**Product: floor-mounted palletizing robot arm with a vacuum hand**

**Who and why**
- Packing halls that stack cartons on pallets by hand, or with machines that serve only one line.
- One arm should serve several lines and pallets around it.

**Work**
- 130 kg at the tool flange, hand included, at 3,210 mm from the turning axis.
- Hand lifts two cartons of 25 kg side by side.
- Carton tops from 300 to 1,600 mm above the floor, in rows centred 1,400 to 2,300 mm from the turning axis.
- Pallets on all sides. Cartons stay level and can be turned 270° each way.
- 1,300 cycles an hour over 400 mm up, 2,000 mm across and 400 mm down.
- A load of 50 kg m² makes a quarter turn in under 1 s.
- Repeatability ±0.5 mm.

**Limits**
- Under 1,300 kg with the hand.
- Base within 1,000 × 800 mm, mating plugs aside.
- Indoors, in cardboard dust.

**Safety**
- The arm holds its load when power fails.
- If the control fails, the arm's main axes end on mechanical stops at any speed, and only cheap pieces are damaged.

**Must fit**
- Our cabinet: 200 V three-phase servo drives, 24 V, and 6 bar air.
- Tools with the bolt circle, dowel and centring of ISO 9409-1-125-6-M10.
- Concrete floor with M20 anchors.

**Business**
- 400 a year, middle price. Cost matters, but a stopped line costs the customer more.
- We are a machine builder with our own machining and sheet shop, and buy in rough castings.
- We have no gear grinder, and the volume won't pay for permanent moulds for large pieces.

The designer's answer:

**1. What the load asks**

The cartons must stay level, so the load only translates. Its torque on each arm joint then depends on the distance to the wrist pivot, not to the hand.
- Shoulder: 130 × 9.81 × 2.68 m = 3.4 kN m from the payload. With the arm's own weight I estimate 7.7 kN m.
- Elbow: 130 × 9.81 × 1.43 m = 1.8 kN m, or about 2.7 kN m with the forearm.
- Each kilogram at the wrist costs 26 N m at the shoulder.

**2. Link lengths**

The reach is 280 + 1,250 + 1,430 + 250 = 3,210 mm: shoulder offset, lower arm, forearm and wrist offset. The shoulder stands 700 mm above the floor. The forearm works from 17° above level to 117° below.

**3. Keeping the cartons level**

A driven tilt axis at the wrist would do it. A motor and reducer of the hand drive's size weigh 18 kg, which costs 18 × 26 = 470 N m at the shoulder, plus another servo and its cables. Two passive parallelograms do it by geometry instead. A V-shaped crank on the elbow axis joins them.

The leg angles follow from the dead centres:
- The lower arm leans 95° forward and 41° back. A level rear leg would line up with it at 90° of lean. At 25° above level, the 580 mm leg stays 20° clear.
- The 405 mm front leg, at 35° above level, stays 18° clear of the forearm's line, and 16° at the stops.

**4. Where the elbow motor goes**

A motor at the shoulder could drive the forearm through a rod. The angle between the arms runs from 30° to 180°, so the rod's lever would come within 15° of dead centre. With a 300 mm lever, 2.7 kN m would need 2,700 / (0.3 × sin 15°) = 35 kN in the rod. I put motor and reducer at the elbow and accept their weight.

**5. Balancing the shoulder**

Unaided, 7.7 kN m exceeds the 5.6 kN m rating of the shoulder reducer. A larger reducer and motor would carry it, but would work hard even while standing still. A gas cylinder is compact but needs its pressure kept up. I use four nested coil springs in two barrels, pulling on the arm's foot.
- The line of pull passes through the shoulder axis at about 14.5° of forward lean.
- At full lean the pull is about 25 kN on a 159 mm lever, or 4.0 kN m.
- The drive is left with an estimated 5.2 kN m at most, near 50° of lean.

**6. The four drives**

All have cycloidal reducers, whose own bearings carry the links. Available torque is motor × ratio × 0.85, capped by the reducer.

| Axis | Motor and ratio | Gives | Rated | Speed |
|---|---|---|---|---|
| Base | 35 N m, 135 | 4.0 kN m | 3.9 | 130°/s |
| Shoulder | 48 N m, 155 | 6.3 kN m | 5.6 | 115°/s |
| Elbow | 35 N m, 155 | 4.6 kN m | 4.1 | 115°/s |
| Hand | 11.5 N m, 45 | 440 N m | 440 N m | 400°/s |

- The motors turn at about 3,000 rpm at these speeds.
- A base motor on the axis would block the cables. It stands 150 mm aside and drives a hollow reducer through a 25:75 spur pair.
- The shoulder bearing allows 11 kN m of tilt, and the balancer uses about 3. The controller therefore holds the base drive to 8 kN m at full reach, below its 9.8 kN m peak.

**7. Iron near the base, aluminium further out**

Base, turret and lower arm are ductile iron. The lower arm is a hollow box, 237 × 170 mm at mid-length with 11 mm walls. Forearm, crank, links and wrist housing are A356 aluminium, because their weight hangs far out. The forearm has 10 mm walls. At 500 mm from the elbow the payload bends it with 1.19 kN m over a section modulus of about 420 cm³, or 3 MPa, so stiffness sets its size.

**8. Stops that leave the full range**

- **Base:** a fixed block would take its own width out of the circle. A hanging lever swings 17° aside before it stops, so the turret gets 180° each way and stops at 182°. Its pads take a slow overrun. At full speed the soft 40 mm bar bends and is replaced.
- **Shoulder:** polyurethane buffers, 50 mm thick in front and 25 mm behind.
- **Elbow:** pads limit the angle between the arms, and two more in the wrist fork limit the forearm against level.

**9. The hand**

Eight 90 mm cups of 215 N hold 1,720 N against 490 N for two cartons, a factor of 3.5. Each of two ejectors feeds four cups. The flange has the standard's six M10 threads on 125 mm, its dowel and its 80 mm recess. Its rim is 145 mm, not 160, and must not be used for centring.

**10. Cables and hoses**

Eleven lines rise through an 80 mm tube on the turning axis. They have at least 0.8 m to twist in, so 180° is 225° per metre against the cables' rated 360°. Seven go on in a sleeve up the outside of the lower arm, with a loop past each joint. Air and valve lines coil five turns in a tray above the hand.

**Making**

- **Large pieces:** sand castings, since 400 a year pays for patterns but not for permanent moulds. They get 1.5° of draft on most walls and 3 mm of stock on most machined faces. Aluminium castings are heat-treated to T6.
- **Pins:** turned from 42CrMo4, with ground seats. Caps and the tool flange are turned from C45.
- **Spur gears:** 16MnCr5, hobbed and case-hardened, with unground flanks.
- **Covers, stands and plates:** laser-cut sheet, bent where needed.
- **Spring guides:** moulded acetal, small enough for a simple mould at 1,600 a year.
- **Balancer springs:** coiled to order from silicon-chromium wire, ground at the ends and shot-peened.
- **Stop pads and buffers:** cut from polyurethane.
- **Bought:** motors with brakes and encoders, reducers, bearings, seals, connectors, cups and ejectors.

**Assembly and service**

1. Base, cable tube, base reducer, spur wheel and stop dog.
2. Turret, base motor with its pinion, then the striker with its lever.
3. Shoulder drive and lower arm.
4. Balancer, closed in a press. Two long screws lock its pistons while it is pinned to the arm.
5. Link bracket, forearm with its drive, crank and bow link.
6. Wrist, built on the bench, then the upper rod.
7. Grease, covers, harness and connector panel, then hand post, tray and hand plate. The tray can't pass over the plate.

Each reducer has separate fill and drain points. Pins or gauges in reamed holes set the axis zeros. The encoder battery sits on a side cover away from the mains.

**Check against the brief**

- **Reach:** met, 3,210 mm.
- **Payload:** not shown yet. Static torque on the estimated weights is 2.7 of 4.1 kN m at the elbow and 5.2 of 5.6 at the shoulder. That leaves only 7% there, so the weights must be summed piece by piece and the arm weighed to confirm it.
- **Pallet space:** met. Carton tops reach 1,790 mm at the worst row, which leaves 190 mm of lift over a full pallet. At 300 mm the nearest row folds the arms to 37°, and they can fold to 30°.
- **Level cartons, all sides, turning:** met, with 180° each way at the base and 360° at the hand.
- **Two cartons:** not shown. The factor of 3.5 covers standing weight only, so the grip during a fast swing must be worked out. Grip on real board is to be tested.
- **Quarter turn:** met by calculation. 1,100 / 50 = 22 rad/s² gives 0.53 s.
- **Cycle rate:** to be tested. The 8 kN m limit slows wide swings at full reach. The cycle's time and the motors' mean load must be calculated first.
- **Repeatability:** to be tested. Play of 0.3 mm in the spur pair alone gives 0.3 / 112.5 / 45 × 3,210 = 0.19 mm at the hand.
- **Mass:** met on the estimate of 1,168 kg, to be weighed.
- **Base size:** met, about 860 × 710 mm over feet and sockets.
- **Power failure:** met for the standing arm. The shoulder and elbow brakes each hold 72 × 155 = 11.2 kN m, against 7.7 and 2.7. But the base brake stops a swing with 72 × 135 = 9.7 kN m, above the 8 that the shoulder bearing leaves at full reach, so it must be a weaker one. How long the cups hold is to be tested. Cardboard leaks, so the ejectors need air valves that open when the current fails and keep the cups sucking; this uses air whenever the cabinet is off.
- **Mechanical stops:** missed at full speed. The wrist-fork pads bear the elbow's rated torque but not a full-speed run, and thicker ones would let the levelling links too near dead centre: 10 mm of squeeze at their 96 mm lever is 6° of the 16° left. These stops must move to the elbow, between forearm and crank, where the room and the bow link's strength are still to be checked. The elbow's own pads, which are the same size, must become buffers sized for that run with payload. The front shoulder buffer fails too: half squeezed, it gives about 290 kN × 0.247 m = 72 kN m, and the base reducer allows 20 of tilt. At 20 kN m its 3.5 kJ takes at least 0.18 rad, or 10°, so a softer stop with that travel must be designed, and the rear leg, only 18° from dead centre where the stop begins, set to suit. The rear buffer fails too: if its force rises evenly to 20 kN m, its 1.3 kJ takes 2 × 1.3 / 20 = 0.13 rad, or 32 mm, and it is only 25 mm thick. It needs a softer stop as well. The base, shoulder and elbow stops need an impact test, but first the shoulder and elbow reducers must be checked for the new stops' force. The base bar bends only at about 125 kN × 0.3 m = 37.5 kN m, most of which tilts a shoulder bearing that allows 11. Slowed by only the 8 kN m that the base drive is held to, the 6.6 kJ of a full-speed swing at full reach takes 6.6 / 8 = 0.83 rad, or 47°, so a stop that yields over that angle must replace the bar, still to be worked out.
- **Dust:** the arm's pivots are sealed, but the balancer's rods run in open bushes. Rod wipers and vacuum filters must be added. Life is to be tested.
- **Interfaces:** met for supply (200 V motors, 24 V brakes and valves, 6 bar air) and tool pattern. The base has eight M20 anchor holes, but the anchors' pull is not yet known and must be calculated.
- **Cost:** not costed.

Other weak spots: T6 treatment and spring peening depend on suppliers following the order, and the plugs' locking levers stand only 13 mm apart.

The model that follows still has the old pads, shoulder buffers, rear leg angle, base bar, base brake and air valves, and lacks the wipers and filters. I won't release it until all of these are changed.

design.py (build123d, millimetres) builds the pieces and their assembly, and ends with product, the parts list, where each made piece names the folder of its shop programs. Its other words: bodies: what moves as one, the first standing still; joins: how the copies of a body hold; joints: a tree, each at 0 in the pose drawn; stops: copies that meet at the end of a range; loops: pins that close a linkage; couples: gears, screws, belts and cables; followers: pushed along until they touch; springs: their two ends; cables: drawn only; order: each copy with the way it comes from, and how far; show: about six seconds of the product at work; stands: false if it is held, hung or bolted down; mounted: what a wall, door or bench holds; pushed: stays until it is moved on; yearly: how many are made in a year; spec: the ratings, loads, sizes and flows of such a product; drives: what moves each axis; tools: tool points with their payload; unit: two parts of one bought reducer or screw. Part 1 of 5:

FILE: design.py
"""Four-axis palletizing robot, 130 kg at 3,210 mm, with a vacuum hand for two cartons."""

import math
from collections import namedtuple
from functools import cache

from build123d import *


# Links are drawn in their own plane: X to the rear, Y up, Z out to the harness side, with Z = 0 on the plane of J1 and J4.

# ---------------------------------------------------------------- axes
SHOULDER_OFFSET = 280
SHOULDER_HEIGHT = 700
ARM_LENGTH = 1250
FOREARM_LENGTH = 1430
WRIST_OFFSET = 250
REAR_LEG, REAR_LEG_ANGLE = 580, 25  # short side of the first parallelogram
FRONT_LEG, FRONT_LEG_ANGLE = 405, 145  # short side of the second parallelogram
BASE_TURN = -8
LEAN = 5  # lower arm, back from upright
DROOP = 16.3  # forearm, below level
HAND_TURN = -3
PAYLOAD = 130


def polar(radius, angle, centre=(0, 0)):
    return centre[0] + radius * math.cos(math.radians(angle)), centre[1] + radius * math.sin(math.radians(angle))


REAR_PIVOT = polar(REAR_LEG, REAR_LEG_ANGLE)
FRONT_PIVOT = polar(FRONT_LEG, FRONT_LEG_ANGLE)
ELBOW = (0, ARM_LENGTH)
TIP = (-FOREARM_LENGTH, 0)
TRUNNION = (604, -27)
YOKE_PIN = (153, -47)

# ---------------------------------------------------------------- foundry and shop
DRAFT = 1.5
STOCK = 3  # on machined faces of castings
PLAY = 0.06  # on the diameter of a pilot; it comes off the spigot
PITCH = {3: 0.5, 4: 0.7, 5: 0.8, 6: 1, 8: 1.25, 10: 1.5, 12: 1.75, 16: 2, 20: 2.5}
CLEARANCE = {3: 3.4, 4: 4.5, 5: 5.5, 6: 6.6, 8: 9, 10: 11, 12: 13.5, 16: 17.5, 20: 22}
HEAD = {3: 5.5, 4: 7, 5: 8.5, 6: 10, 8: 13, 10: 16, 12: 18, 16: 24, 20: 30}  # ISO 4762
KEY = {3: 2.5, 4: 3, 5: 4, 6: 5, 8: 6, 10: 8, 12: 10, 16: 14, 20: 17}
DRILL_POINT, JIG_POINT = 140, 118
REAM_ROOM = 0.6  # drilled beyond the end of a reamed hole
LEAD_IN = 0.8
DOWEL, DOWEL_ROOM = (8, 20), 0.5  # ISO 2338; half of it stands in each piece
DOWEL_DEPTH = DOWEL[1] / 2 + DOWEL_ROOM
DOWEL_SLIP = 0.1  # on the holes of a casting that goes over a pair of pressed dowels

# A set of screws: size, length, what they clamp, and where they stand on the face that they go into.
# They are of class 12.9 and are set with medium thread locker, which is not among the joins
Bolts = namedtuple("Bolts", "d length grip spots")


def circle_of(radius, count, first=0):
    return tuple(polar(radius, first + 360 * k / count) for k in range(count))


def groups_of(radius, count, step, first, groups=3):
    """Even groups of holes, between the crankshafts of a reducer."""
    return tuple(polar(radius, first + 360 * g / groups + step * (k - (count - 1) / 2)) for g in range(groups) for k in range(count))


def corners_of(width, height):
    return tuple((x * width / 2, y * height / 2) for x, y in ((1, 1), (-1, 1), (-1, -1), (1, -1)))


def up(x, y, z, turn=0):
    return Pos(x, y, z) * Rot(0, 0, turn)


def down(x, y, z, turn=0):
    return up(x, y, z, turn) * Rot(180, 0, 0)


def sideways(x, y, z, angle):
    """A face whose normal lies in the XY plane at that angle; its own Y is the piece's Z."""
    return up(x, y, z, angle + 90) * Rot(90, 0, 0)


def pad_seat(reach, angle, z, side, thick, centre=(0, 0)):
    """The seat of a pad on its plate, whose face lies along a radius and looks counterclockwise (1) or clockwise (-1)."""
    return sideways(*polar(reach, angle, centre), z, angle + 90 * side) * Pos(0, 0, -thick - PAD_PLATE_THICK)


# ---------------------------------------------------------------- motors and reducers
Motor = namedtuple("Motor", "square length spigot shaft shaft_length key bolts")
BIG_MOTOR = Motor(180, 300, 114.3, 35, 79, 10, Bolts(12, 40, 18, circle_of(100, 4, 45)))
SHOULDER_MOTOR = BIG_MOTOR._replace(length=346)  # the same frame with a longer stack
SMALL_MOTOR = Motor(130, 240, 110, 24, 55, 8, Bolts(8, 30, 12, circle_of(72.5, 4, 45)))
# Cycloidal reducers: Z = 0 is the face that the case is bolted to; out is the carrier's face, back the motor's. The port lets grease in or out beside a crankshaft.
Reducer = namedtuple("Reducer", "flange thick body depth carrier out back motor case_bolts link_bolts draw_screw ratio port")
SHOULDER_DRIVE = Reducer(370, 30, 310, 48, 292, 50, 100, SHOULDER_MOTOR, Bolts(12, 55, 30, circle_of(170, 18, 10)),
                         (Bolts(12, 50, 30, groups_of(128, 5, 10, 40)), Bolts(16, 55, 30, groups_of(100, 2, 24, 40))), Bolts(8, 80, 62, ((0, 0),)), 155, polar(105, 220))
ELBOW_DRIVE = Reducer(326, 30, 272, 48, 260, 50, 100, BIG_MOTOR, Bolts(10, 55, 30, circle_of(150, 18, 10)),
                      (Bolts(10, 60, 40, groups_of(117, 6, 9.5, 80)), Bolts(16, 65, 40, groups_of(86, 2, 24, 80))), Bolts(8, 80, 62, ((0, 0),)), 155, polar(92, 260))
WRIST_DRIVE = Reducer(152, 20, 120, 35, 110, 33, 90, SMALL_MOTOR, Bolts(6, 35, 20, circle_of(68, 12, 15)),
                      (Bolts(10, 25, 9, groups_of(43, 2, 40, 30)),), Bolts(6, 70, 58, ((0, 0),)), 45, polar(42, 90))
PILOT_DEPTH = 5
# J1: a hollow reducer between base and turret; heights above the floor.
BASE_TOP, SLEW_FLANGE, SLEW_THICK, SLEW_BODY, SLEW_BOTTOM, SLEW_TOP = 216, 476, 30, 400, 116, 272
SLEW_CARRIER, SLEW_RATIO = 390, 45
SLEW_CASE_BOLTS = Bolts(16, 60, SLEW_THICK, circle_of(220, 12, 15))
DECK, HUB_TOP = 373, 385  # the screws' seats on the turret's hub, and the boss round the tube
MODULE, WHEEL_TEETH, PINION_TEETH, BACKLASH = 3, 75, 25, 0.15
SLEW_MOTOR_ANGLE, SLEW_MOTOR_FACE = 72, HUB_TOP + 5
SLEW_BOLTS = Bolts(16, 130, DECK - SLEW_TOP, groups_of(165, 3, 10, SLEW_MOTOR_ANGLE - 45, 4))
SLEW_MOTOR_AT = polar(MODULE * (WHEEL_TEETH + PINION_TEETH) / 2, SLEW_MOTOR_ANGLE)
WHEEL_SEAT, WHEEL_WIDTH, WHEEL_BORE, GEAR_ROOM_TOP = 305, 28, 120, 346
WHEEL_BOLTS = Bolts(8, 40, WHEEL_WIDTH, circle_of(72, 6))
PINION_SEAT, PINION_WIDTH, PINION_LENGTH = 300, 36, 85
PINION_SCREW = Bolts(8, 35, 17, ((0, 0),))
TUBE, TUBE_BORE, TUBE_COLLAR, GREASE_FLOOR = 90, 80, 98, 96
TUBE_FOOT, TUBE_TOP = GREASE_FLOOR - 20, HUB_TOP - 3
TUBE_LINER = (76, 88, 3, 12)  # a bushing in each mouth: its bore, its lip's diameter and thickness, and its depth
PRESS = 0.04  # on the diameter of a pressed bearing ring, seal or pin
TUBE_SEAT = TUBE + 0.09
# O-rings of NBR. Their grooves squeeze them by a quarter, and are filled to four fifths.
ORing = namedtuple("ORing", "bore cord")
GROOVES = {2: (1.5, 2.7), 3: (2.3, 4)}  # by cord: depth and width
CASE_GROOVE, CAP_GROOVE = 4, 1.2  # from the flange
SLEW_CARRIER_RING, PORT_RING, PORT_WAY = ORing(266, 3), ORing(12, 2), 8
SEALING_RING = (10.2, 14, 1)  # DIN 7603


def spigot_ring(d, cord):
    return ORing(d - round(2 * GROOVES[cord][0]), cord)


def case_ring(body):
    return spigot_ring(body, 3 if body > 200 else 2)


def carrier_ring(drive):
    return ORing(56, 2) if drive.motor is SMALL_MOTOR else ORing(70, 3)


def motor_ring(motor):
    return ORing(113, 2) if motor is SMALL_MOTOR else ORing(120, 3)


# ---------------------------------------------------------------- pivots
# Taper roller bearings (ISO 355) with the shaft seal (DIN 3760) and lock nut (DIN 981) that go with them.
Bearing = namedtuple("Bearing", "bore outer width cup")
B32008, B30210, B32012 = Bearing(40, 68, 19, 14.5), Bearing(50, 90, 22, 17), Bearing(60, 95, 23, 17.5)
ABUTMENT = {68: 61, 90: 81, 95: 86}  # by a cup's outside: the bore of what it stands on, which leaves the cage its room
CENTRE_BEARING, CENTRE_ABUTMENT = Bearing(110, 140, 16, 16), 130  # 61822, which carries the top end of J1's centre gear
Seal = namedtuple("Seal", "shaft outer width")
Nut = namedtuple("Nut", "thread pitch outer width")
Cap = namedtuple("Cap", "d thick spigot bore bolts")
# An overhung pivot: a flanged pin carries the eye on two bearings. Z = 0 is the eye's face at the seal.
# The cups stand back to back on a rib in the eye, which spreads their load centres to 36 in a link and 54 in the crank; the nut preloads them.
Pivot = namedtuple("Pivot", "bearing seal nut rib eye cap flange flange_thick reach pin_bolts")
SEAL_SUNK = 0.5
SHIM = 0.5  # it lies under each cap of a fork, and its thickness is picked to preload the bearings
PIN_OVERSIZE, NEEDLE_OVERSIZE = 0.03, 0.02  # of a fork's pin in its eye and cones, and of a pin in a needle bearing's ring
LINK_CAP = Cap(104, 10, 6, 68, Bolts(6, 16, 4, circle_of(45, 8, 22.5)))
LINK_PIVOT = Pivot(B32008, Seal(50, 72, 8), Nut(35, 1.5, 52, 8), 6, 62, LINK_CAP, 100, 8, 46, Bolts(8, 25, 8, circle_of(39, 6)))
LINK_PIN_BLANKS = Bolts(6, 8, 0, circle_of(19, 6, 30))  # they blank the threads for a puller
CRANK_CAP = Cap(138, 10, 6, 95, Bolts(6, 16, 4, circle_of(60, 12, 15)))
CRANK_PIVOT = Pivot(B32012, Seal(70, 100, 10), Nut(55, 2, 75, 11), 12, 82, CRANK_CAP, 130, 12, 14, Bolts(10, 30, 12, circle_of(53, 6, 20)))
# A forked pivot: the pin is fixed in the eye and turns in a bearing in each ear. Z = 0 is the middle of the eye.
Fork = namedtuple("Fork", "bearing seal half_eye gap ear cap")
FOOT_FORK = Fork(B32008, Seal(50, 65, 8), 31, 2, 36, Cap(100, 10, 5.5, 68, Bolts(6, 16, 4, circle_of(42, 6))))
WRIST_CAP_SPOTS = circle_of(59, 6) + circle_of(54, 6, -13) + circle_of(54, 6, 13)
WRIST_FORK = Fork(B30210, Seal(70, 85, 8), 58, 4, 55, Cap(136, 10, 20.5, 90, Bolts(6, 16, 4, WRIST_CAP_SPOTS)))
SEAL_LIP = 2  # the shoulder in an ear that its seal stops on
DRAW_THREAD, DRAW_DEPTH = 10, 20  # in the head of a pin, for a puller
NEEDLE, NEEDLE_RACE, NEEDLE_RING = Bearing(40, 62, 22, 22), 48, 23  # RNA 4908 2RS, and its inner ring's outside and width
NEEDLE_CLEARANCE = 0.06  # class C3, since both rings are pressed
THRUST_WASHER, END_PLAY = (32, 54, 1.5), 0.25  # ISO 6525, under each trunnion's inner ring

# Planes of the links, out from the plane of J1 and J4
FOOT_FACE, HEAD_FACE, ARM_PARTING, ARM_OUTSIDE = 40, 120, 160, 272
BOW_PLANE, ROD_PLANE, CRANK_PLANE, BALANCER_PLANE = 166, 156, 231, 125
EYE = 110  # outside of a link's eye

# ---------------------------------------------------------------- lower arm
ARM_WALL = 11
# along the arm; front and rear face; inner and outer face; radius of the outer corners
ARM_ROWS = [(-120, -186, 214, 52, 203, 12), (-47, -188, 212, 52, 203, 12), (40, -192, 172, 52, 203, 12), (110, -195, 132, 54, 208, 16),
            (180, -196, 94, 64, 243, 26), (260, -195, 64, 78, 270, 38), (350, -192, 58, 90, ARM_OUTSIDE, 40), (580, -182, 55, 102, ARM_OUTSIDE, 40),
            (900, -170, 52, 114, ARM_OUTSIDE, 40), (1010, -168, 54, 121, ARM_OUTSIDE, 40), (1100, -166, 72, 124, 264, 36), (1170, -160, 110, 125, 204, 20), (1235, -150, 130, 126, 190, 12)]
ARM_ROOM_ROWS = [(-30, -52, -4, 80, 186, 10), (60, -52, 0, 80, 186, 10), (130, -66, 10, 80, 198, 12), (190, -178, 44, 80, 232, 20), (260, -184, 50, 90, 258, 28),
                 *[(v, a + ARM_WALL, b - ARM_WALL, c + ARM_WALL, d - ARM_WALL, r - ARM_WALL) for v, a, b, c, d, r in ARM_ROWS[6:9]], (1000, -157, 30, 133, 260, 28), (1085, -150, 20, 136, 250, 26)]
FOOT_RADIUS, FOOT_THICK, LUG_INSIDE, LUG_FACE = 185, 30, 168, 201
HEAD_RADIUS, HEAD_THICK, HEAD_RIM, HEAD_RECESS = 162, 40, 195, 140
COVER, COVER_RADIUS, COVER_THICK = (100, 140), 22, 2
COVER_BOLTS = Bolts(5, 12, COVER_THICK, corners_of(76, 116))
COVER_WINDOW = (64, 100)
ARM_COVERS = [up(-62, v, ARM_OUTSIDE + 3) for v in (452, 858)]
SLEEVE = 66  # the harness in its sleeve
RAIL, RAIL_THICK, RAIL_POSTS = (116, 220), 6, 194
RAILS = [up(-6, 452, 290), up(-6, 858, 290, 180)]
RAIL_BOLTS = Bolts(10, 25, RAIL_THICK, ((-30, RAIL_POSTS / 2), (30, -RAIL_POSTS / 2)))
CLAMP_AT = Pos(0, -48, RAIL_THICK)
CLAMP_LENGTH, CLAMP_THICK, CLAMP_SPAN = 70, 2, 114
CLAMP_BOLTS = Bolts(5, 8, CLAMP_THICK, corners_of(100, 46))
# Pads, each bonded to a plate that its screws clamp: J3's two buffers, the two at the wrist pivot, and a guard at the nip of each end of the bow link.
PAD, PAD_THICK, PAD_PLATE_THICK, PAD_HOLE = (46, 58), 12, 3, 12
PAD_BOLTS = Bolts(6, 12, PAD_PLATE_THICK, ((-11, 10), (11, 10)))
# The ranges: J1 each way, J2 from upright, and J3 as the angle between the arms. J2 and J3 meet their stops a little further on.
SLEW_RANGE, LEAN_FORWARD, LEAN_BACK, FOLDED, STRAIGHT, OVERRUN = 180, 95, 41, 30, 180, 2
HIGHEST, LOWEST = 17, 117  # the forearm above and below level
NOSE_REACH, NOSE_PLANE, NOSE_ANGLES = 205, 64, (-16, -46)  # about the elbow: the faces that end the straight and the folded pose
NOSE_PADS = [pad_seat(NOSE_REACH, angle, NOSE_PLANE, side, PAD_THICK, ELBOW) for angle, side in zip(NOSE_ANGLES, (1, -1))]
HEAD_RELIEF, HEAD_RELIEF_FLOOR, HEAD_RELIEF_ANGLES = 140, 130, (110, 154)  # the rim is drawn in here, and lets the upper rod by with the forearm right down
# J2's stop is a lug on the far side of the foot, with a polyurethane buffer on each face
# Squeezed by a little over half, at about 290 kN, the front one takes the 3.5 kJ of the straight, loaded arm at full speed; the rear one takes the folded arm's 1.3 kJ.
BUFFER, FRONT_BUFFER, REAR_BUFFER = (68, 76), 50, 25
BUFFER_REACH, BUFFER_PLANE, BUFFER_ANGLES = 247, -15, (102, 68)
BUFFER_SEATS = [pad_seat(BUFFER_REACH, angle, BUFFER_PLANE, side, thick) for angle, side, thick in zip(BUFFER_ANGLES, (1, -1), (FRONT_BUFFER, REAR_BUFFER))]
BUFFER_BOLTS = PAD_BOLTS._replace(spots=((0, -22), (0, 22)))
LAND_SIDES = [BUFFER_PLANE + side * (BUFFER[1] / 2 + 2) for side in (-1, 1)]  # of the lug, and of its lands on the turret
# Each axis has a pair of reamed holes, which a pin or a gauge lines up to set its encoder's zero.
ZERO_PIN, SHOULDER_ZERO = 10, polar(218, 203)  # with the lower arm upright
ELBOW_PIN, ELBOW_ZERO = 24, (-205, -57)  # with the arms at right angles
KEEPER_THICK = 6
KEEPER_BOLTS = Bolts(8, 20, KEEPER_THICK, ((38, 0), (-38, 0)))
KEEPER_AT = up(*YOKE_PIN, LUG_FACE, 40)
YOKE_HALF, YOKE_PIN_FOOT, YOKE_PIN_TIP, YOKE_PIN_HEAD = 26, 62, 36, 52
INDEX_AT = up(*polar(172, 285), FOOT_FACE + FOOT_THICK, 15)
INDEX_BOLTS = Bolts(5, 12, COVER_THICK, ((-28, 0), (28, 0)))

# ---------------------------------------------------------------- forearm
FOREARM_WALL = 10
# along the forearm; half height; half width; corner radius
FOREARM_ROWS = [(-1415, 54, 52, 14), (-1340, 61, 56, 16), (-1000, 83, 65, 20), (-800, 95, 69, 22), (-500, 112, 72, 22), (-330, 124, 73, 22), (-200, 143, 70, 20), (-70, 148, 62, 16)]
ROOT_RADIUS, ROOT_HALF, BAND, BAND_AT, TIP_RADIUS = 170, 70, 140, -718, 62
FOREARM_COVER = up(BAND_AT, 0, 75)
FOREARM_PORTS = [(-420, 0), (-1110, 0)]  # cable ways in the far wall
PORT, GROMMET_LINING, GROMMET_LIP = 60, 1.5, 2.2
FOREARM_STAND = down(-190, 60, -78, 180)
STAND_THICK = 6
STAND_BOLTS = Bolts(8, 20, STAND_THICK, ((-25, 0), (25, 0)))
SOCKET_AT = down(-470, 62, -76, 90)
CRANK_CLAMP, FOREARM_CLAMP = up(-45, 100, STAND_THICK, 90), up(10, 110, STAND_THICK, 12)
SOCKET_HOLE, SOCKET_SPOT, SOCKET_BRACKET_THICK = 24, (80, 40), 4
SOCKET_BOLTS = Bolts(6, 16, SOCKET_BRACKET_THICK, ((-14, 0), (14, 0)))
# Rubber-lined clips hold the smaller bundles. Z = 0 is the seat, the screw stands on the origin, and the bundle runs along Y.
CLIP, CLIP_BAND, CLIP_THICK, CLIP_REACH = 28, 15, 2, 24
CLIP_BOLT = Bolts(6, 12, CLIP_THICK, ((0, 0),))
FOREARM_CLIP = down(-1230, -CLIP_REACH, -66, 90)

# ---------------------------------------------------------------- crank, bow link, upper rod
CRANK_HALF, CRANK_WEB, CRANK_HUB_FACE = 31, 14, 186
CRANK_STAND = up(-232, 226, 266, -10)
CRANK_PAD = sideways(*polar(70, -68, REAR_PIVOT), 240, -68)
BOW_SAG, BOW_WIDTH, BOW_HALF, BOW_WEB = 165, 76, 30, 12
BOW_POCKETS, BOW_HOLES = ((225, 578), (680, 1040)), (171, 625, 1079)
ROD_HEIGHT, ROD_HALF, ROD_WEB = 50, 20, 10
ROD_POCKETS, ROD_HOLES, ROD_PADS = ((168, 252), (292, 548), (588, 702)), (272, 568), 143

# ---------------------------------------------------------------- turret and link bracket
FLOOR_TOP, FLOOR_BOTTOM, HUB, HUB_WAIST = 365, 302, 410, 372
CHEEK_GAP, CHEEK, CHEEK_TOP = 93, 52, 80  # inner face from the balancer's plane, thickness, bracket seat above J2
UPRIGHT_RADIUS = 205
TRUNNION_BOLTS = Bolts(8, 25, 8, circle_of(54, 6, 30))
TRUNNION_FLANGE, TRUNNION_SEAT = 130, 50
GREASE_WAY, GREASE_PORT, GREASE_GROOVE = 8, 3, (38, 3)  # from a pin's nipple to the hole in its bearing's inner ring
BRACKET_FOOT = 14
BRACKET_BOLTS = Bolts(12, 40, BRACKET_FOOT, ((585, -257), (618, -257), (650, -257), (480, 10), (560, 10), (645, 10)))
BRACKET_DOWELS = ((602, -232), (520, -12))
BRACKET_PAD = sideways(*polar(74, 132, REAR_PIVOT), 228, 132)
LIFTING_BOLT = Bolts(20, 30, 0, ((0, 0),))  # blanks each thread for the transport brackets
LIFTING_LEVEL, LIFTING_FACE = -372, 312
FAR_FACE = 263  # the seats of the striker and of the far pair of those threads
LIFTING_SEATS = [*[up(x, LIFTING_LEVEL, LIFTING_FACE) for x in (180, 435)], *[down(x, LIFTING_LEVEL, -FAR_FACE) for x in (96, 485)]]
GUARD, GUARD_ROOF, GUARD_THICK, GUARD_FOOT, GUARD_TOE = (260, 166), (170, 154), 3, 17, 12  # a sheet in front of J2's motor, and over it
GUARD_BOLTS = Bolts(6, 12, GUARD_THICK, ((-88, 0), (32, 0)))
TURRET_CLAMP, TURRET_STAND_FOOT = up(-12, 122, STAND_THICK, 40), 28
TURRET_STAND = Pos(125, FLOOR_TOP + 4 - SHOULDER_HEIGHT, 240) * Rot(-90, 0, 0)
TURRET_CLIPS = [down(480, -76, -20, -90), sideways(UPRIGHT_RADIUS, -60, -60, 0)]  # for the leads of the J1 and J2 motors

# ---------------------------------------------------------------- balancer: X along the barrels, from the trunnions
BARREL, BARREL_BORE, BARREL_PITCH = 164, 144, 152
BARREL_FRONT, BARREL_FLOOR, BARREL_REAR, GUIDE_FRONT = -296, -278, 158, -312
END_PLATE, END_PLATE_THICK = (316, 164), 15
END_BOLTS = Bolts(10, 35, END_PLATE_THICK, corners_of(268, 128) + ((0, 62), (0, -62)))
PULL_ROD, ROD_THREAD, PULL_ROD_LENGTH, ROD_END = 30, 20, 450, 30
TOMMY_HOLE, TOMMY_AT = 8, 9  # a bar through it screws the rod into the yoke
GUIDE_BUSH = (30, 34, 30)  # ISO 3547
YOKE_FRONT, YOKE_REAR = 62, 115
PISTON, PISTON_THICK, PISTON_HUB, PISTON_DISH = 134, 14, 63, 21  # dished round its nut
FLOOR_BOSS = (61, 10)  # centres the guide on each barrel's floor
Spring = namedtuple("Spring", "wire outer coils free hand")
# Two springs nest in each barrel, wound right and left, of silicon-chromium wire, shot-peened, with ground ends, and greased. They work at 730 MPa at most.
# Pistons and outer springs stand 5 clear of the cored bores all round, so that only the rods and the guides lead them.
# Closed in a press, the four pull with 8 kN at least, and with 25 kN, or 4.0 kN m about J2, at full lean.
OUTER_SPRING, INNER_SPRING = Spring(16, 134, 11, 490, "right"), Spring(11.5, 96, 15.5, 485, "left")
# A guide at each end of a barrel: its tube keeps the inner spring straight, and its flange centres the outer one.
GUIDE_LENGTH, GUIDE_WALL, GUIDE_FLANGE, GUIDE_DRAFT = 120, 3, OUTER_SPRING.outer - 2 * OUTER_SPRING.wire - 1, 1
TRUNNION_HALF = 88

# ---------------------------------------------------------------- wrist and hand: heights above the wrist pivot
WRIST_SIDE, WRIST_INSIDE, HORN_FACE = 112, 72, 122
DRUM, DRUM_BOTTOM = 164, -145
RING, RING_THICK, FLANGE, FLANGE_THICK = 140, 20, 145, 24
FLANGE_PILOT, FLANGE_RECESS, FLANGE_PITCH_CIRCLE, FLANGE_BORE = 80, 8, 125, 63
FLANGE_BOLTS, RING_DOWEL = Bolts(8, 25, 15, circle_of(60, 6, 15)), polar(58, 180)
WRIST_PIN, WRIST_ZERO = 6, down(-WRIST_OFFSET, -122, -DRUM / 2)  # over the hole in the output ring's rim
WRIST_CLIP = down(-128, -82, 8 - WRIST_SIDE, 90)
# Two pads in the wrist's fork stop the forearm just past its limits against level, where the levelling links are still 16 degrees or more from dead centre
# Going up, one on the forearm's tail meets the underside of an anvil in the wrist; going down, the forearm's lump meets one on the anvil's back. They bear J3's rated torque.
TAIL_REACH, LUMP, LUMP_AT = 96, 76, 117
TAIL_PAD = pad_seat(TAIL_REACH, 180 + HIGHEST + OVERRUN, 0, -1, PAD_THICK, TIP)
ANVIL_PAD = Rot(0, 0, LOWEST + OVERRUN) * sideways(LUMP_AT, LUMP + PAD_THICK + PAD_PLATE_THICK, 0, -90)
EAR_NIPPLES = [sideways(0, 68, z, 90) for z in (76, -76)]
HAND_BOLTS = Bolts(10, 30, 16, circle_of(FLANGE_PITCH_CIRCLE / 2, 6, 30))
POST, POST_BORE, POST_LENGTH = 100, 56, 180
PLATE, PLATE_THICK = (660, 400), 10
PLATE_BOLTS = Bolts(10, 30, PLATE_THICK, circle_of(39, 6))
PLATE_DOWELS, ACCESS_HOLE = circle_of(39, 2, 30), 14  # a driver reaches the flange's screws through the plate
POST_CLIP = sideways(0, -POST / 2, 110, -90) * Rot(0, 0, -90)
CUPS = [(x, y) for x in (-290, -105, 105, 290) for y in (-85, 85)]
CUP, CUP_HEIGHT, CUP_STEM = 90, 62, 16
EJECTOR, EJECTORS = (76, 210, 72), [(-205, -25), (205, -25)]
EJECTOR_PORTS, EJECTOR_FITTING = (-94, -72), 118
EJECTOR_INLETS, EJECTOR_INLET_HEIGHT, EJECTOR_INLET_LENGTH = (-16, 16), 56, 22  # the air fitting and the valves' socket on its end
EJECTOR_BOLTS = Bolts(5, 20, PLATE_THICK, corners_of(56, 180))
TRAY, TRAY_FLOOR, TRAY_HEIGHT, TRAY_THICK, TRAY_FLOOR_THICK, TRAY_HOLE = 424, -286, 56, 2, 4, 170
TRAY_CLIP_ANGLE = 125
TRAY_CLIP = up(*polar(162, TRAY_CLIP_ANGLE), TRAY_FLOOR_THICK, TRAY_CLIP_ANGLE)
STAY_THICK, STAY_WIDTH = 8, 42
STAY_AT = up(-230, -19, WRIST_SIDE + 1)
STAY_BOLTS = Bolts(6, 20, STAY_THICK, corners_of(70, 20))

# ---------------------------------------------------------------- base
FOOT_PLATE, SKIRT_TOP, SKIRT_REACH, BOX_END, BOX_HALF = 45, 165, 313, 500, 180
ANCHORS = Bolts(20, 80, FOOT_PLATE, corners_of(560, 450) + corners_of(380, 620))
BASE_COVERS = [sideways(0, y * (SKIRT_REACH + 3), 72, 90 * y) * Rot(0, 0, 90) for y in (-1, 1)]
FOOT_THREADS = ((222, 272, 16), (258, 268, 8), (238, 248, 8))  # on each foot, for a jacking screw and a transport skid
# J1's stop. A lever hangs in the striker, on the turret's far side. The dog's horn swings it aside until a pad lands, two degrees past half a turn, each way.
# The pads take a slow overrun. At full speed and reach, 6.6 kJ, the lever bends round the striker's mouth at about 125 kN, and is replaced.
DOG_AT = up(0, 29 - SKIRT_REACH, SKIRT_TOP)
DOG_FOOT, DOG_DEPTH, DOG_OUT, DOG_SHOULDER, DOG_HORN = 176, 60, 6, (104, 56), (44, 125)
DOG_BOLTS, DOG_DOWELS = Bolts(16, 50, 22, ((-70, 0), (70, 0))), ((-25, 0), (25, 0))
STOP_DOWEL, DOWEL_OVERSIZE = (20, 40), 0.02  # ISO 8734, m6, between blind holes; two key the dog to the base and two the striker to the turret
STRIKER_AT = sideways(0, FAR_FACE, 362, 90)
STRIKER_BOLTS, STRIKER_DOWELS = Bolts(16, 55, 26, ((-122, 0), (122, 0))), ((-86, 0), (86, 0))
STRIKER_BACK, STRIKER_SLOT, STRIKER_THICK = 12, 46, 72
LEVER_SEAT, LEVER_PLAY = (32, 20), 1  # two milled seats guide the lever at its pin: their width and how far they reach below it
LEVER_BAR, LEVER_LENGTH, LEVER_TAIL, LEVER_SWING, LEVER_PIVOT, LEVER_PIN = 40, 224, 26, 17, 94, (20, 70)
LEVER_AXIS = Pos(0, LEVER_PIVOT, STRIKER_BACK + STRIKER_SLOT / 2)
LEVER_PAD, LEVER_PAD_THICK, LEVER_PAD_AT = (38, 60), 10, 84
LEVER_PADS = [sideways(side * LEVER_BAR / 2, -LEVER_PAD_AT, 0, 90 - 90 * side) * Rot(0, 0, 90) for side in (1, -1)]
BASE_ZERO, TURRET_ZERO = sideways(-250, 0, 192, 180), sideways(-304, 0, 333, 180)
PANEL, PANEL_THICK = (340, 150), 5
PANEL_AT = sideways(BOX_END, 0, 85, 0)
PANEL_BOLTS = Bolts(6, 16, PANEL_THICK, corners_of(316, 130) + ((0, 65), (0, -65)))
SOCKETS, SOCKET_CUTOUT = [Pos(x, 0) for x in (-125, -55, 15, 85)], (36, 82)  # size 16 industrial connectors, 13 apart over their levers: three for power, one for signals
SOCKET_FLANGE_BOLTS = Bolts(4, 10, 5, corners_of(32, 103))
AIR_PORTS = ((132, 36), (132, 4))
EARTH_AT, EARTH_SCREW, EARTH_LUG_END = down(138, -42, 0, 180), Bolts(6, 8, 1.1, ((0, 0),)), (17, 0, 3.4)
BASE_CLAMP = down(160, 0, GREASE_FLOOR - 20, 90)  # keeps J1's twist off the sockets, and is reached through the panel's opening
BOARD, BOARD_THICK, STANDOFF = (64, 50), 1.6, 10
# Board and battery stand on the far cover of the base, away from the mains, so that the battery is changed with the power on.
BOARD_AT, BATTERY_WINDOW = down(0, 18, -STANDOFF, 90), (78, 108)
BOARD_PLUGS = (-18, -6, 6, 18)
BOARD_BOLTS = Bolts(3, 6, BOARD_THICK, corners_of(56, 42))
BATTERY_AT = down(0, -32, -STANDOFF)
BATTERY_BOLTS = Bolts(3, 6, 2, ((-31, 0), (31, 0)))
STANDOFFS = [place * Pos(spot) for place, bolts in ((BOARD_AT, BOARD_BOLTS), (BATTERY_AT, BATTERY_BOLTS)) for spot in bolts.spots]


# ================================================================ shapes that many pieces are built from
def belt(*rounds):
    """An outline drawn counterclockwise round circles (x, y, radius); a negative radius is a hollow curve."""
    if len(rounds) == 1:
        return Face(Wire.make_circle(rounds[0][2], Plane((*rounds[0][:2], 0))))
    lines = []
    for (x0, y0, r0), (x1, y1, r1) in zip(rounds, rounds[1:] + rounds[:1]):
        normal = math.degrees(math.atan2(y1 - y0, x1 - x0) - math.acos((r0 - r1) / math.hypot(x1 - x0, y1 - y0)))
        lines.append(Edge.make_line(polar(r0, normal, (x0, y0)), polar(r1, normal, (x1, y1))))
    arcs = [Edge.make_tangent_arc(a @ 1, a % 1, b @ 0) for a, b in zip(lines, lines[1:] + lines[:1])]
    return Face(Wire([edge for pair in zip(lines, arcs) for edge in pair]))


def both_sides(rounds):
    """The circles up the right side of a symmetric outline, and their mirror images down the left."""
    return [*rounds, *[(-x, y, r) for x, y, r in rounds[::-1]]]


def disc(d, at=(0, 0)):
    return belt((*at, d / 2))


def oblong(width, height, radius, at=(0, 0)):
    return belt(*[(at[0] + x, at[1] + y, radius) for x, y in corners_of(width - 2 * radius, height - 2 * radius)])


def slab(outline, z0, z1, edge=0, draft=DRAFT):
    """The outline drawn from z0 to z1 with draft, and its far edge rounded."""
    way = 1 if z1 > z0 else -1
    sketch = Pos(0, 0, z0) * (outline if outline.normal_at().Z * way > 0 else -outline)
    with BuildPart() as block:
        extrude(sketch, abs(z1 - z0), taper=draft)
        if edge:
            fillet(block.faces().sort_by(Axis.Z)[-1 if way > 0 else 0].edges(), edge)
    return block.part


def twin(outline, parting, z0, z1, edge):
    """A slab drawn both ways from the parting."""
    return slab(outline, parting, z0, edge) + slab(outline, parting, z1, edge)


def barrel(d, z0, z1, at=(0, 0)):
    return Solid.make_cylinder(d / 2, abs(z1 - z0), Plane((*at, min(z0, z1))))


def hoop(inner, outer, z0, z1):
    return barrel(outer, z0, z1) - barrel(inner, z0, z1)


def spigot_groove(d, cord, z):
    """For an O-ring round a spigot in a bore of that size, from z down."""
    depth, width = GROOVES[cord]
    return hoop(d - 2 * depth, d + 1, z, z - width)


def face_groove(ring):
    """For an O-ring in a face on Z = 0 that looks up."""
    (depth, width), middle = GROOVES[ring.cord], ring.bore + ring.cord
    return hoop(middle - width, middle + width, 0, -depth)


def turned(profile):
    """A solid of revolution about Z from its corners (diameter, z)."""
    with BuildPart() as piece:
        with BuildSketch(Plane.XZ):
            Polygon(*[(d / 2, z) for d, z in profile], align=None)
        revolve(axis=Axis.Z)
    return piece.part


def eased(rows, step):
    """Rows at even steps, on curves that pass through the given ones without overshoot."""
    rates = [[(q - p) / (b[0] - a[0]) for p, q in zip(a, b)] for a, b in zip(rows, rows[1:])]
    slopes = [rates[0], *([2 * p * q / (p + q) if p * q > 0 else 0 for p, q in zip(a, b)] for a, b in zip(rates, rates[1:])), rates[-1]]
    count = round((rows[-1][0] - rows[0][0]) / step)
    for i in range(count + 1):
        s = rows[0][0] + (rows[-1][0] - rows[0][0]) * i / count
        k = max(j for j in range(len(rows) - 1) if rows[j][0] <= s)
        h = rows[k + 1][0] - rows[k][0]
        t = (s - rows[k][0]) / h
        yield [(1 + 2 * t) * (1 - t) ** 2 * a + t * (1 - t) ** 2 * h * p + t * t * (3 - 2 * t) * b + t * t * (t - 1) * h * q for a, b, p, q in zip(rows[k], rows[k + 1], slopes[k], slopes[k + 1])]


def box_section(a0, a1, z0, z1, parting, r0, r1):
    """A rounded box section from a0 to a1 and z0 to z1, with draft both ways from the parting."""
    lean = math.tan(math.radians(DRAFT))
    low, high = lean * (parting - z0), lean * (z1 - parting)
    with BuildLine() as section:
        FilletPolyline((a1, parting), (a1 - high, z1), (a0 + high, z1), (a0, parting), radius=r1)
        FilletPolyline((a0, parting), (a0 + low, z0), (a1 - low, z0), (a1, parting), radius=r0)
    return section.wire()


# ---------------------------------------------------------------- machined features
# place: on the finished face, its Z pointing out of the metal. size: a diameter, or width, height and corner radius.
Cut = namedtuple("Cut", "kind place size depth")


def faced(place, size, stock=2 * STOCK):
    return [Cut("face", place, size, stock)]


def pocket(place, size, depth):
    return [Cut("pocket", place, size, depth)]


def bored(place, d, depth):
    return [Cut("bore", place, d, depth)]


def drilled(place, d, depth):
    return [Cut("drill", place, d, depth)]


def reamed(place, d, depth):
    return [Cut("ream", place, d, depth)]


def doweled(place, spots, dowel=DOWEL, slip=0):
    return [cut for spot in spots for cut in reamed(place * Pos(spot), dowel[0] + slip, dowel[1] / 2 + DOWEL_ROOM)]


def threaded(place, d, depth):
    return [Cut("tap", place, d, depth)]


def thread_depth(bolts):
    return math.ceil(bolts.length - bolts.grip + 2 * PITCH[bolts.d])


def tapped(place, bolts, depth=None):
    """The threads for a set of screws."""
    return [Cut("tap", place * Pos(spot), bolts.d, depth or thread_depth(bolts)) for spot in bolts.spots]


def cleared(place, bolts, past=0):
    """The clearance holes for a set of screws, in the piece that they clamp."""
    return [Cut("drill", place * Pos(*spot, bolts.grip), CLEARANCE[bolts.d], bolts.grip + past) for spot in bolts.spots]


def spot_faced(place, bolts, stock=2 * STOCK, room=2):
    return [Cut("spot", place * Pos(*spot, bolts.grip), HEAD[bolts.d] + room, stock) for spot in bolts.spots]


def tap_drill(cut):
    """Diameter and depth of the hole under a thread."""
    return round(cut.size - PITCH[cut.size], 1), cut.depth + 2 * PITCH[cut.size]


def drill_tip(d, point=DRILL_POINT):
    return d / 2 / math.tan(math.radians(point / 2))


def point_before_reaming(d):
    """Large reamed holes are drilled with the jig's twist drills."""
    return JIG_POINT if d > 10 else DRILL_POINT


@cache
def cutter(kind, size, depth):
    if kind in ("face", "spot", "pocket"):
        return slab(oblong(*size) if isinstance(size, tuple) else disc(size), 0, -depth if kind == "pocket" else depth, draft=0)
    if kind == "bore":
        return turned([(0, 0), (size + 2 * LEAD_IN, 0), (size, -LEAD_IN), (size, -depth), (0, -depth)])
    if kind == "drill":
        return turned([(0, 1), (size, 1), (size, -depth), (0, -depth - drill_tip(size))])
    if kind == "ream":
        return turned([(0, 1), (size, 1), (size, -depth), (size - 0.3, -depth), (size - 0.3, -depth - REAM_ROOM), (0, -depth - REAM_ROOM - drill_tip(size - 0.3, point_before_reaming(size)))])
    core, deep = tap_drill(Cut(kind, None, size, depth))
    return turned([(0, 1), (size, 1), (size, -depth), (core, -depth), (core, -deep), (0, -deep - drill_tip(core))])


def machined(blank, cuts):
    """The blank less its faces, then its seats, then its holes."""
    with BuildPart() as piece:
        add(blank)
        for cut in cuts:
            if cut.kind == "face":
                add(cut.place * cutter(cut.kind, cut.size, cut.depth), mode=Mode.SUBTRACT)
        for kinds in (("pocket", "spot"), ("bore",), ("drill", "ream", "tap")):
            tools = [cut.place * cutter(cut.kind, cut.size, cut.depth) for cut in cuts if cut.kind in kinds]
            if tools:
                add(tools, mode=Mode.SUBTRACT)
    return piece.part


def cored(d, z0, z1, at=(0, 0)):
    """The cast hole for a bore of that size."""
    return barrel(d - 2 * STOCK, z0, z1, at)


def resting_flat(angle, reach):
    """What a round side loses, that far out in that direction, so that the casting can stand on it to be milled."""
    return sideways(*polar(reach, angle), 0, angle) * slab(oblong(1400, 700, 10), 0, 10, draft=0)


def boss(place, outline, height, root=12):
    """A raised seat with stock on it, drawn up from root below its finished face."""
    return place * slab(outline, -root, height, 1.5, 3)


# ================================================================ where things sit on the links
SLEW = Pos(SHOULDER_OFFSET, -SHOULDER_HEIGHT, 0) * Rot(-90, 0, 0)  # the floor under J1, seen from the turret
SLEW_MOTOR = SLEW * up(*SLEW_MOTOR_AT, SLEW_MOTOR_FACE, SLEW_MOTOR_ANGLE)
SHOULDER_SEAT = up(0, 0, FOOT_FACE - SHOULDER_DRIVE.out)
ELBOW_SEAT = up(0, 0, HEAD_FACE - ELBOW_DRIVE.out)
WRIST_SEAT = Pos(-WRIST_OFFSET, DRUM_BOTTOM, 0) * Rot(90, 0, 0)
GUARD_AT = SHOULDER_SEAT * down(-106, 28, -SHOULDER_DRIVE.back, 90)
CRANK_PIVOT_AT = up(0, 0, CRANK_HUB_FACE)
REAR_PIVOT_AT = down(0, 0, BOW_PLANE + LINK_PIVOT.eye / 2)
FRONT_PIVOT_AT = down(0, 0, ROD_PLANE + LINK_PIVOT.eye / 2)
HORN_PIVOT_AT = up(0, 0, ROD_PLANE - LINK_PIVOT.eye / 2)
FOOT_FORK_AT = up(*REAR_PIVOT, BOW_PLANE)
BRACKET_SEAT = Pos(0, CHEEK_TOP, 0) * Rot(-90, 0, 0)
TRUNNION_SEATS = [up(*TRUNNION, BALANCER_PLANE) * side * Pos(0, 0, CHEEK_GAP + CHEEK) for side in (Pos(), Rot(180, 0, 0))]
SIDES = (Pos(), Rot(180, 0, 0))
BARRELS = [sideways(0, y * BARREL_PITCH / 2, 0, 180) for y in (1, -1)]  # Z along the rods, to the front
END_PLATE_AT = sideways(BARREL_REAR, 0, 0, 0)
# Longer screws in place of these two stand behind the pistons, and hold the springs while the yoke pin is fitted or drawn.
BARREL_SCREWS, BARREL_SCREW_SEAT = Bolts(12, 12, 0, ((108, BARREL_PITCH / 2), (108, -BARREL_PITCH / 2))), up(0, 0, BARREL / 2 + 3)
NIPPLE, PLUG, BLANKING_SCREW = 6, Bolts(10, 12, SEALING_RING[2], ((0, 0),)), Bolts(10, 12, 0, ((0, 0),))


def motor_seat(seat, drive):
    return seat * down(0, 0, -drive.back)


# Each grease room has its fill on one side of the reducer and its drain on the other, so that new grease drives the old out through the discs and bearings
SLEW_FILL, SLEW_DRAIN = sideways(-250, 0, 122, 180), SLEW * up(0, -105, DECK)
SHOULDER_FILL, SHOULDER_DRAIN = up(*SHOULDER_DRIVE.port, FOOT_FACE + FOOT_THICK), motor_seat(SHOULDER_SEAT, SHOULDER_DRIVE) * Pos(0, 118)
ELBOW_FILL, ELBOW_DRAIN = Pos(ELBOW) * up(*ELBOW_DRIVE.port, HEAD_FACE + HEAD_THICK), motor_seat(ELBOW_SEAT, ELBOW_DRIVE) * Pos(0, 108)
WRIST_FILL, WRIST_VENT = down(-WRIST_OFFSET, -92, -DRUM / 2 - 2), up(-WRIST_OFFSET - 22, -72, DRUM / 2 + 2)
WRIST_DRAIN = sideways(0, RING / 2 - 2, 9, 90)  # in the output ring, under the reducer


def fill_cuts(place, wall):
    """A nipple's thread, and the way from it through a link's flange."""
    return drilled(place, NIPPLE - PITCH[NIPPLE], wall + 1) + threaded(place, NIPPLE, 10)


def drive_cuts(seat, drive):
    """The seats of a reducer and its motor, in line on the two sides of a housing."""
    back = motor_seat(seat, drive)
    return (faced(seat, drive.flange + 12, 12) + bored(seat, drive.body, 14) + tapped(seat, drive.case_bolts)
            + bored(back, drive.motor.spigot, 8) + tapped(back, drive.motor.bolts))


def drive_room(seat, drive, wall):
    """The cast room for a reducer's body, its grease and its input gear; bosses keep the motor's threads blind."""
    floor, body = wall - drive.back, drive.body
    room = seat * turned([(0, 20), (body - 6, 20), (body - 6, -12), (body + 4, -13.5), (body + 4, -drive.depth - 4), (body - 20, floor), (drive.motor.spigot + 3, floor),
                          (drive.motor.spigot + 3, 7 - drive.back), (drive.motor.spigot - 6, 5 - drive.back), (drive.motor.spigot - 6, -drive.back - 20), (0, -drive.back - 20)])
    return room - [motor_seat(seat, drive) * slab(disc(28, spot), 2 - wall, -wall - 10, 2, 3) for spot in drive.motor.bolts.spots]


def bearing_stack(pivot):
    """Where the first bearing begins and the second ends, in the eye."""
    first = pivot.seal.width + 2 * SEAL_SUNK
    return first, first + 2 * pivot.bearing.width + pivot.rib


def eye_cuts(place, pivot):
    """The eye of an overhung pivot: seal and first cup from one side, second cup and rib from the cap's side."""
    (first, last), bearing, seal_depth = bearing_stack(pivot), pivot.bearing, pivot.seal.width + SEAL_SUNK
    back, mouth, cup_depth = place * Rot(180, 0, 0), place * Pos(0, 0, pivot.eye), pivot.eye - last + bearing.width
    return (faced(back, pivot.cap.d + 20) + bored(back, pivot.seal.outer, seal_depth) + bored(back * Pos(0, 0, -seal_depth), bearing.outer, first + bearing.width - seal_depth)
            + faced(mouth, pivot.cap.d + 20) + bored(mouth, bearing.outer, cup_depth) + bored(mouth, ABUTMENT[bearing.outer], cup_depth + pivot.rib + 1) + tapped(mouth, pivot.cap.bolts))


def eye_room(place, pivot):
    return place * cored(ABUTMENT[pivot.bearing.outer], -10, pivot.eye + 10)


def pin_seat(place):
    """Where the flange of a link pin bears."""
    return place * down(0, 0, -LINK_PIVOT.reach)


def pin_cuts(place, stock):
    return (faced(pin_seat(place), LINK_PIVOT.flange + 6, stock) + faced(place * Pos(0, 0, -3), EYE + 24) + bored(pin_seat(place), LINK_PIVOT.seal.shaft, LINK_PIVOT.reach - 2)
            + tapped(pin_seat(place), LINK_PIVOT.pin_bolts))


def fork_width(fork):
    return fork.half_eye + fork.gap + fork.ear


def lip_bore(fork):
    return fork.seal.shaft + 6


def ear_cuts(place, fork, stock=2 * STOCK):
    """Both ears of a fork, bored in steps: for cap and bearing, for the seal, and through the lip."""
    cuts, seal_depth = [], fork.seal.width + SEAL_SUNK
    for side in SIDES:
        mouth = place * side * Pos(0, 0, fork_width(fork))
        step = mouth * Pos(0, 0, SEAL_LIP + seal_depth - fork.ear)
        cuts += faced(mouth, fork.cap.d + 6, stock) + bored(mouth, fork.bearing.outer, fork.ear - SEAL_LIP - seal_depth) + tapped(mouth, fork.cap.bolts)
        cuts += bored(step, fork.seal.outer, seal_depth) + bored(step, lip_bore(fork), seal_depth + SEAL_LIP + 1)
    return cuts


def fork_eye_cuts(place, fork, d):
    near, far = [place * side * Pos(0, 0, fork.half_eye) for side in SIDES]
    return faced(near, d) + faced(far, d) + bored(near, fork.bearing.bore, 2 * fork.half_eye + 1)

# ================================================================ castings
@cache
def base_casting():
    column = SLEW_FLANGE / 2
    skirt = belt((145, 20 - SKIRT_REACH, 22), (215, -215, -50), (column - 10, -100, 20), (column - 10, 100, 20), (215, 215, -50), (145, SKIRT_REACH - 20, 22),
                 (-145, SKIRT_REACH - 20, 22), (-215, 215, -50), (10 - column, 100, 20), (10 - column, -100, 20), (-215, -215, -50), (-145, 20 - SKIRT_REACH, 22))
    corner = belt((290, 170, 30), (280, 235, 45), (195, 310, 45), (125, 310, 22), (110, 150, 22))
    with BuildPart() as base:
        add(slab(disc(2 * column + 10), -STOCK, BASE_TOP + STOCK, 3))
        add(slab(skirt, -STOCK, SKIRT_TOP, 6))
        add(slab(oblong(BOX_END - 140 + 4 * STOCK, 2 * BOX_HALF + 2, 16, ((BOX_END + 140) / 2, 0)), -STOCK, SKIRT_TOP + 6, 8, 1.2))
        pad = slab(corner, -STOCK, FOOT_PLATE + STOCK, 5)
        pads = [pad, pad.mirror(Plane.YZ)]
        add(pads + [each.mirror(Plane.XZ) for each in pads])
        add([boss(place, oblong(COVER[0] + 8, COVER[1] + 8, COVER_RADIUS), STOCK, 14) for place in BASE_COVERS])
        add([boss(place, disc(30), STOCK, 16) for place in (SLEW_FILL, BASE_ZERO)])
        well = belt((136, 32 - SKIRT_REACH, 16), (142, -226, 14), (0, 0, -column - 6), (-142, -226, 14), (-136, 32 - SKIRT_REACH, 16))
        add([Rot(0, 0, turn) * slab(well, SKIRT_TOP + 1, SKIRT_TOP - 36, 4, 2) for turn in (0, 180)], mode=Mode.SUBTRACT)
        add(boss(DOG_AT, oblong(DOG_FOOT + 10, 50, 10), STOCK, 44))
        # grease room above, cable room below, and the ways from there to the covers and the connector box
        add(turned([(0, BASE_TOP + 10), (SLEW_BODY - 6, BASE_TOP + 10), (SLEW_BODY - 6, BASE_TOP - 12), (SLEW_BODY + 6, BASE_TOP - 13.5), (SLEW_BODY + 6, 160), (SLEW_BODY + 36, 140),
                    (SLEW_BODY + 36, GREASE_FLOOR + 10), (SLEW_BODY + 16, GREASE_FLOOR), (TUBE_COLLAR + 20, GREASE_FLOOR), (TUBE_COLLAR + 12, GREASE_FLOOR + STOCK), (0, GREASE_FLOOR + STOCK)]), mode=Mode.SUBTRACT)
        add(slab(disc(2 * column - 36), -10, GREASE_FLOOR - 20, 10), mode=Mode.SUBTRACT)
        add(cored(TUBE, 0, BASE_TOP), mode=Mode.SUBTRACT)
        add([Rot(0, 0, turn) * slab(belt((128, 34 - SKIRT_REACH, 16), (134, -228, 12), (0, 0, -column - 4), (-134, -228, 12), (-128, 34 - SKIRT_REACH, 16)), -10, SKIRT_TOP - 52, 4) for turn in (0, 180)], mode=Mode.SUBTRACT)
        add(slab(belt((BOX_END - 35, 28 - BOX_HALF, 15), (BOX_END - 35, BOX_HALF - 28, 15), (226, BOX_HALF - 28, 15), (0, 0, -column), (226, 28 - BOX_HALF, 15)), -10, SKIRT_TOP - 8, 8, 1.2), mode=Mode.SUBTRACT)
        add(slab(oblong(140, 170, 14, (240, 0)), -10, GREASE_FLOOR - 22, 10), mode=Mode.SUBTRACT)
        add(PANEL_AT * slab(oblong(PANEL[0] - 40, PANEL[1] - 38, 10), 10, -30, draft=0), mode=Mode.SUBTRACT)
        add([place * slab(oblong(*window, 16), 10, -30, draft=0) for place, window in zip(BASE_COVERS, (COVER_WINDOW, BATTERY_WINDOW))], mode=Mode.SUBTRACT)
        add(slab(oblong(60, 56, 10, (0, column - 6)), -10, 45, 8), mode=Mode.SUBTRACT)
    return base.part


def base_cuts():
    top, floor = up(0, 0, BASE_TOP), up(0, 0, GREASE_FLOOR)
    cuts = faced(down(90, 0, 0), (900, 780, 40)) + faced(top, SLEW_FLANGE + 30) + bored(top, SLEW_BODY, 14) + tapped(top, SLEW_CASE_BOLTS)
    cuts += faced(floor, TUBE_COLLAR + 24) + bored(floor, TUBE, 22) + spot_faced(Pos(), ANCHORS) + cleared(Pos(), ANCHORS, 1)
    cuts += faced(PANEL_AT, (PANEL[0] + 60, PANEL[1] + 60, 32), 9) + tapped(PANEL_AT, PANEL_BOLTS) + tapped(BASE_CLAMP, CLAMP_BOLTS)
    cuts += faced(DOG_AT, (DOG_FOOT + 24, 60, 12)) + tapped(DOG_AT, DOG_BOLTS) + doweled(DOG_AT, DOG_DOWELS, STOP_DOWEL)
    for place in BASE_COVERS:
        cuts += faced(place, (COVER[0] + 20, COVER[1] + 20, 12)) + tapped(place, COVER_BOLTS)
    cuts += [cut for x, y, d in FOOT_THREADS for spot in corners_of(2 * x, 2 * y) for cut in threaded(up(*spot, FOOT_PLATE + STOCK), d, FOOT_PLATE + 8 if d > 10 else 2 * d)]
    return cuts + [Cut("spot", place, 34, 2 * STOCK) for place in (SLEW_FILL, BASE_ZERO)] + threaded(SLEW_FILL, NIPPLE, 36) + reamed(BASE_ZERO, ZERO_PIN, 12)


def make_base():
    return machined(base_casting(), base_cuts())


def buffer_land(k):
    """The gusset that the front (0) or rear (1) buffer lands on, past the end of J2's range."""
    angle, side = BUFFER_ANGLES[k] + (LEAN_FORWARD + OVERRUN, -LEAN_BACK - OVERRUN)[k], (1, -1)[k]
    tip, (low, high) = BUFFER_REACH + BUFFER[0] / 2 - 8, LAND_SIDES
    corners = (UPRIGHT_RADIUS - 30, 10), (tip, 10), (tip, 16), (UPRIGHT_RADIUS - 50, 112)
    return Rot(0, 0, angle) * twin(belt(*[(x, side * y, 10) for x, y in corners[::side]]), low + 6, low, high, 4)


def pedestal_room():
    """The room under the J2 reducer, with a window in its near wall and one in its front."""
    far, back = BALANCER_PLANE - CHEEK_GAP, motor_seat(SHOULDER_SEAT, SHOULDER_DRIVE).position.Z
    room = slab(belt((-66, -226, 12), (-8, -312, 12), (175, -306, 12), (175, -154, 12), (0, 0, -UPRIGHT_RADIUS - 6)), far - 15, back + 22, 5, 0)
    return room + [slab(oblong(80, 60, 26, (4, -272)), far + 40, 0, draft=0), sideways(-85, -250, -60, 211) * slab(oblong(76, 44, 20), 20, -32, draft=0)]
